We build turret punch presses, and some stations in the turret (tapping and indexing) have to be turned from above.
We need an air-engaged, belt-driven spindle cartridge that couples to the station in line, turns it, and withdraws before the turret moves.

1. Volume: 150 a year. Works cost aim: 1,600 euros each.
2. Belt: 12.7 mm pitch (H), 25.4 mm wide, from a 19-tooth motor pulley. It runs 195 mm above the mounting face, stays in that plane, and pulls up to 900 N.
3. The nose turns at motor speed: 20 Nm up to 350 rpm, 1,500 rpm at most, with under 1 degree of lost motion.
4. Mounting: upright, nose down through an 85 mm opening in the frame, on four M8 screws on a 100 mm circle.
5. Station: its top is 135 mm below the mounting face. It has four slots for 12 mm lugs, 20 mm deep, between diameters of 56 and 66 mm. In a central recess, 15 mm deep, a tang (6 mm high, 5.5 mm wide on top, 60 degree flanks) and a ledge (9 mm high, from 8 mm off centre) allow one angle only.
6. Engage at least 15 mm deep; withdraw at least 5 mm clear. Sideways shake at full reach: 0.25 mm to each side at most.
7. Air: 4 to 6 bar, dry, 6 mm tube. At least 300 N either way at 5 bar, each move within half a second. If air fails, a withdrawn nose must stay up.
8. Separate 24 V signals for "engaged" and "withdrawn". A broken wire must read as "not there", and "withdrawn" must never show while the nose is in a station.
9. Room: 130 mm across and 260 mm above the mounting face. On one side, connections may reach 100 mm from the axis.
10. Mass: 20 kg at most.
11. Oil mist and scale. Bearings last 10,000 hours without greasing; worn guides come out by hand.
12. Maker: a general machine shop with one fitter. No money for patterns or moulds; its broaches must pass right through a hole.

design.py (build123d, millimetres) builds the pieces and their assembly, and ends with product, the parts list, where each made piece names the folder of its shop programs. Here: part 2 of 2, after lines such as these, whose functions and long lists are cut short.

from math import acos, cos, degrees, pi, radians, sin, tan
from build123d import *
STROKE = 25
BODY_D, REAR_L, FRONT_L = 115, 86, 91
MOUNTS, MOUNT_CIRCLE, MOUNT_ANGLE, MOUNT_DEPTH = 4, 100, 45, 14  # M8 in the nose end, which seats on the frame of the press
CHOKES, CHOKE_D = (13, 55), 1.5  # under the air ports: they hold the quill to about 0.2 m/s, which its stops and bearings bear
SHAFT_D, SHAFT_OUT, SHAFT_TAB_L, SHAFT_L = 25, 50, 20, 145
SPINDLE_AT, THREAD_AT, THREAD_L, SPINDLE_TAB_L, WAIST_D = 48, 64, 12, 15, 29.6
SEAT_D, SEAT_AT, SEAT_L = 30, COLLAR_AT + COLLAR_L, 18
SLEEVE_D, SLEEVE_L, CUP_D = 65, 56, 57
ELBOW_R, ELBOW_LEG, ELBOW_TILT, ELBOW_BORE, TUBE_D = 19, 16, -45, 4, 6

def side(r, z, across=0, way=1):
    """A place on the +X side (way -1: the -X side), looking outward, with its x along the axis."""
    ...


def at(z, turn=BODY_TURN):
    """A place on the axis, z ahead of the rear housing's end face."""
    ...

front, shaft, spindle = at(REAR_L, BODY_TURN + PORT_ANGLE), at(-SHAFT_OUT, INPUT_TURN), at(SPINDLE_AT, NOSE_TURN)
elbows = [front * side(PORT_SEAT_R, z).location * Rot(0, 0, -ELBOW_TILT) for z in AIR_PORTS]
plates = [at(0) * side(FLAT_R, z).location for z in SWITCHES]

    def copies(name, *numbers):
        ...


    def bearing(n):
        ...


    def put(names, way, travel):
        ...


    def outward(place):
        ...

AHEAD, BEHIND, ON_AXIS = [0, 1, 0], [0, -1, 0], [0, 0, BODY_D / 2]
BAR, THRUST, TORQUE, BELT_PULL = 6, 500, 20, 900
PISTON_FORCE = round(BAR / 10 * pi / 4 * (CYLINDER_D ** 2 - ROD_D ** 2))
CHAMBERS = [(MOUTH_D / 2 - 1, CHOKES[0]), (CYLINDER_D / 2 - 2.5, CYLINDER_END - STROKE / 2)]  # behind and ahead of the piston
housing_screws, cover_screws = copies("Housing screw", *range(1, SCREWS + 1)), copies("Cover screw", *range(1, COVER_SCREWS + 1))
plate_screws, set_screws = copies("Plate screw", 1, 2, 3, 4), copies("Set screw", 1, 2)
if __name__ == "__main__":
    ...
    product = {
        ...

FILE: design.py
        "order": [
            {"group": "spindle", "steps": [
                {"put": ["Spindle-1"]}, put(bearing(4), BEHIND, 190), put("Spindle spacer-1", BEHIND, 180), put("Outer spacer-1", BEHIND, 180), put(bearing(3), BEHIND, 100),
                put("Spindle washer-1", BEHIND, 90), put("Spindle nut-1", BEHIND, 90)]},
            {"group": "cover", "steps": [{"put": ["Bearing cover-1"]}, put("Shaft seal-1", AHEAD, 15)]},
            {"group": "quill", "steps": [{"put": ["Quill-1"]}, put("Piston seal-1", BEHIND, 80)]},
            {"group": "rear bush", "steps": [{"put": ["Rear bush-1"]}, put("Quill seal-1", AHEAD, 25), put("Joint seal-1", AHEAD, 25)]},
            {"group": "input", "steps": [{"put": ["Input shaft-1"]}, put(bearing(2), BEHIND, 100), put("Input spacer-1", BEHIND, 90)]},
            {"group": "rear", "steps": [{"put": ["Rear housing-1"]}, put("@input", AHEAD, 145), put(bearing(1), BEHIND, 75)]},
            {"group": "pulley", "steps": [{"put": ["Pulley flange-1"]}, put("Pulley-1", AHEAD, 10)]},
            *[{"group": f"switch {n}", "steps": [
                {"put": [f"Switch plate-{n}"]}, put(f"Proximity switch-{n}", outward(plates[0]), 25), put(f"Switch nut-{n}", outward(plates[0]), 25)]} for n in (1, 2)],
            {"put": ["Front housing-1"]}, put("Quill seal-2", AHEAD, 40), put("Front bush-1", AHEAD, 35), put("Wiper-1", AHEAD, 15),
            put("@quill", BEHIND, 190), put("@rear bush", BEHIND, 70), put("Dog-1", outward(plates[0]), 20), put("@rear", BEHIND, 60), put(housing_screws, BEHIND, 150),
            put("@spindle", AHEAD, 200), put("@cover", AHEAD, 45), put(cover_screws, AHEAD, 45),
            put("Pulley key-1", shaft.x_axis.direction, 60), put("@pulley", BEHIND, 60), put("Pulley washer-1", BEHIND, 25), put("Pulley nut-1", BEHIND, 25),
            put("Nose key-1", -spindle.x_axis.direction, 60), put("Driver-1", AHEAD, 25), put("Nose sleeve-1", AHEAD, 60),
            put(set_screws, spindle.x_axis.direction, 50),
            put([*copies("Air elbow", 1, 2), "Front nipple-1"], front.x_axis.direction, 20), put(["Breather-1", "Rear nipple-1"], at(0).y_axis.direction, 20),
            put("@switch 1", outward(plates[0]), 45), put("@switch 2", outward(plates[0]), 45), put(plate_screws, outward(plates[0]), 35),
        ],
        "show": [{"move": {"stroke": STROKE}, "seconds": 1}, {"move": {"drive": 720}, "seconds": 2}, {"move": {"drive": 0}, "seconds": 2}, {"move": {"stroke": 0}, "seconds": 1}],
        "spec": {
            "size": [None, SHAFT_OUT + SPINDLE_AT + SEAT_AT + SLEEVE_L, BODY_D], "grams": 16800, "volts": 24,
            "mates": [["Air elbow-1", "push-in 6"], ["Air elbow-2", "push-in 6"], ["Pulley-1", "timing pulley H"], ["Pulley-1", "keyed hub 25"],
                      ["Input shaft-1", "keyed shaft 25"], ["Input shaft-1", "KM 5 thread"], ["Front housing-1", "G1/8 port"], ["Front housing-1", f"PCD {MOUNT_CIRCLE}"]],
            "flows": [{"of": "air", "bar": BAR, "bore": CHOKE_D, "in": (place * side(ELBOW_LEG - 3, ELBOW_R).location).position,
                       "out": (front * Pos(-r, 0, z)).position} for place, (r, z) in zip(elbows, CHAMBERS)],
            "work": [{"drive": "stroke", "by": "fluid", "out": "stroke", "travel": STROKE, "newtons": THRUST, "rated": PISTON_FORCE},
                     {"drive": "drive", "by": "motor", "out": "turn", "travel": 360, "newtons": TORQUE * 1000, "rated": 25000}],  # the motor belongs to the press
            "loads": [{"joint": "drive", "newton_metres": TORQUE}, {"in": "Front housing-1", "bar": BAR},
                      {"on": "Pulley-1", "newtons": BELT_PULL, "way": [-1, 0, 0]}, {"on": "Driver-1", "newtons": PISTON_FORCE, "way": BEHIND}],
        },
    }
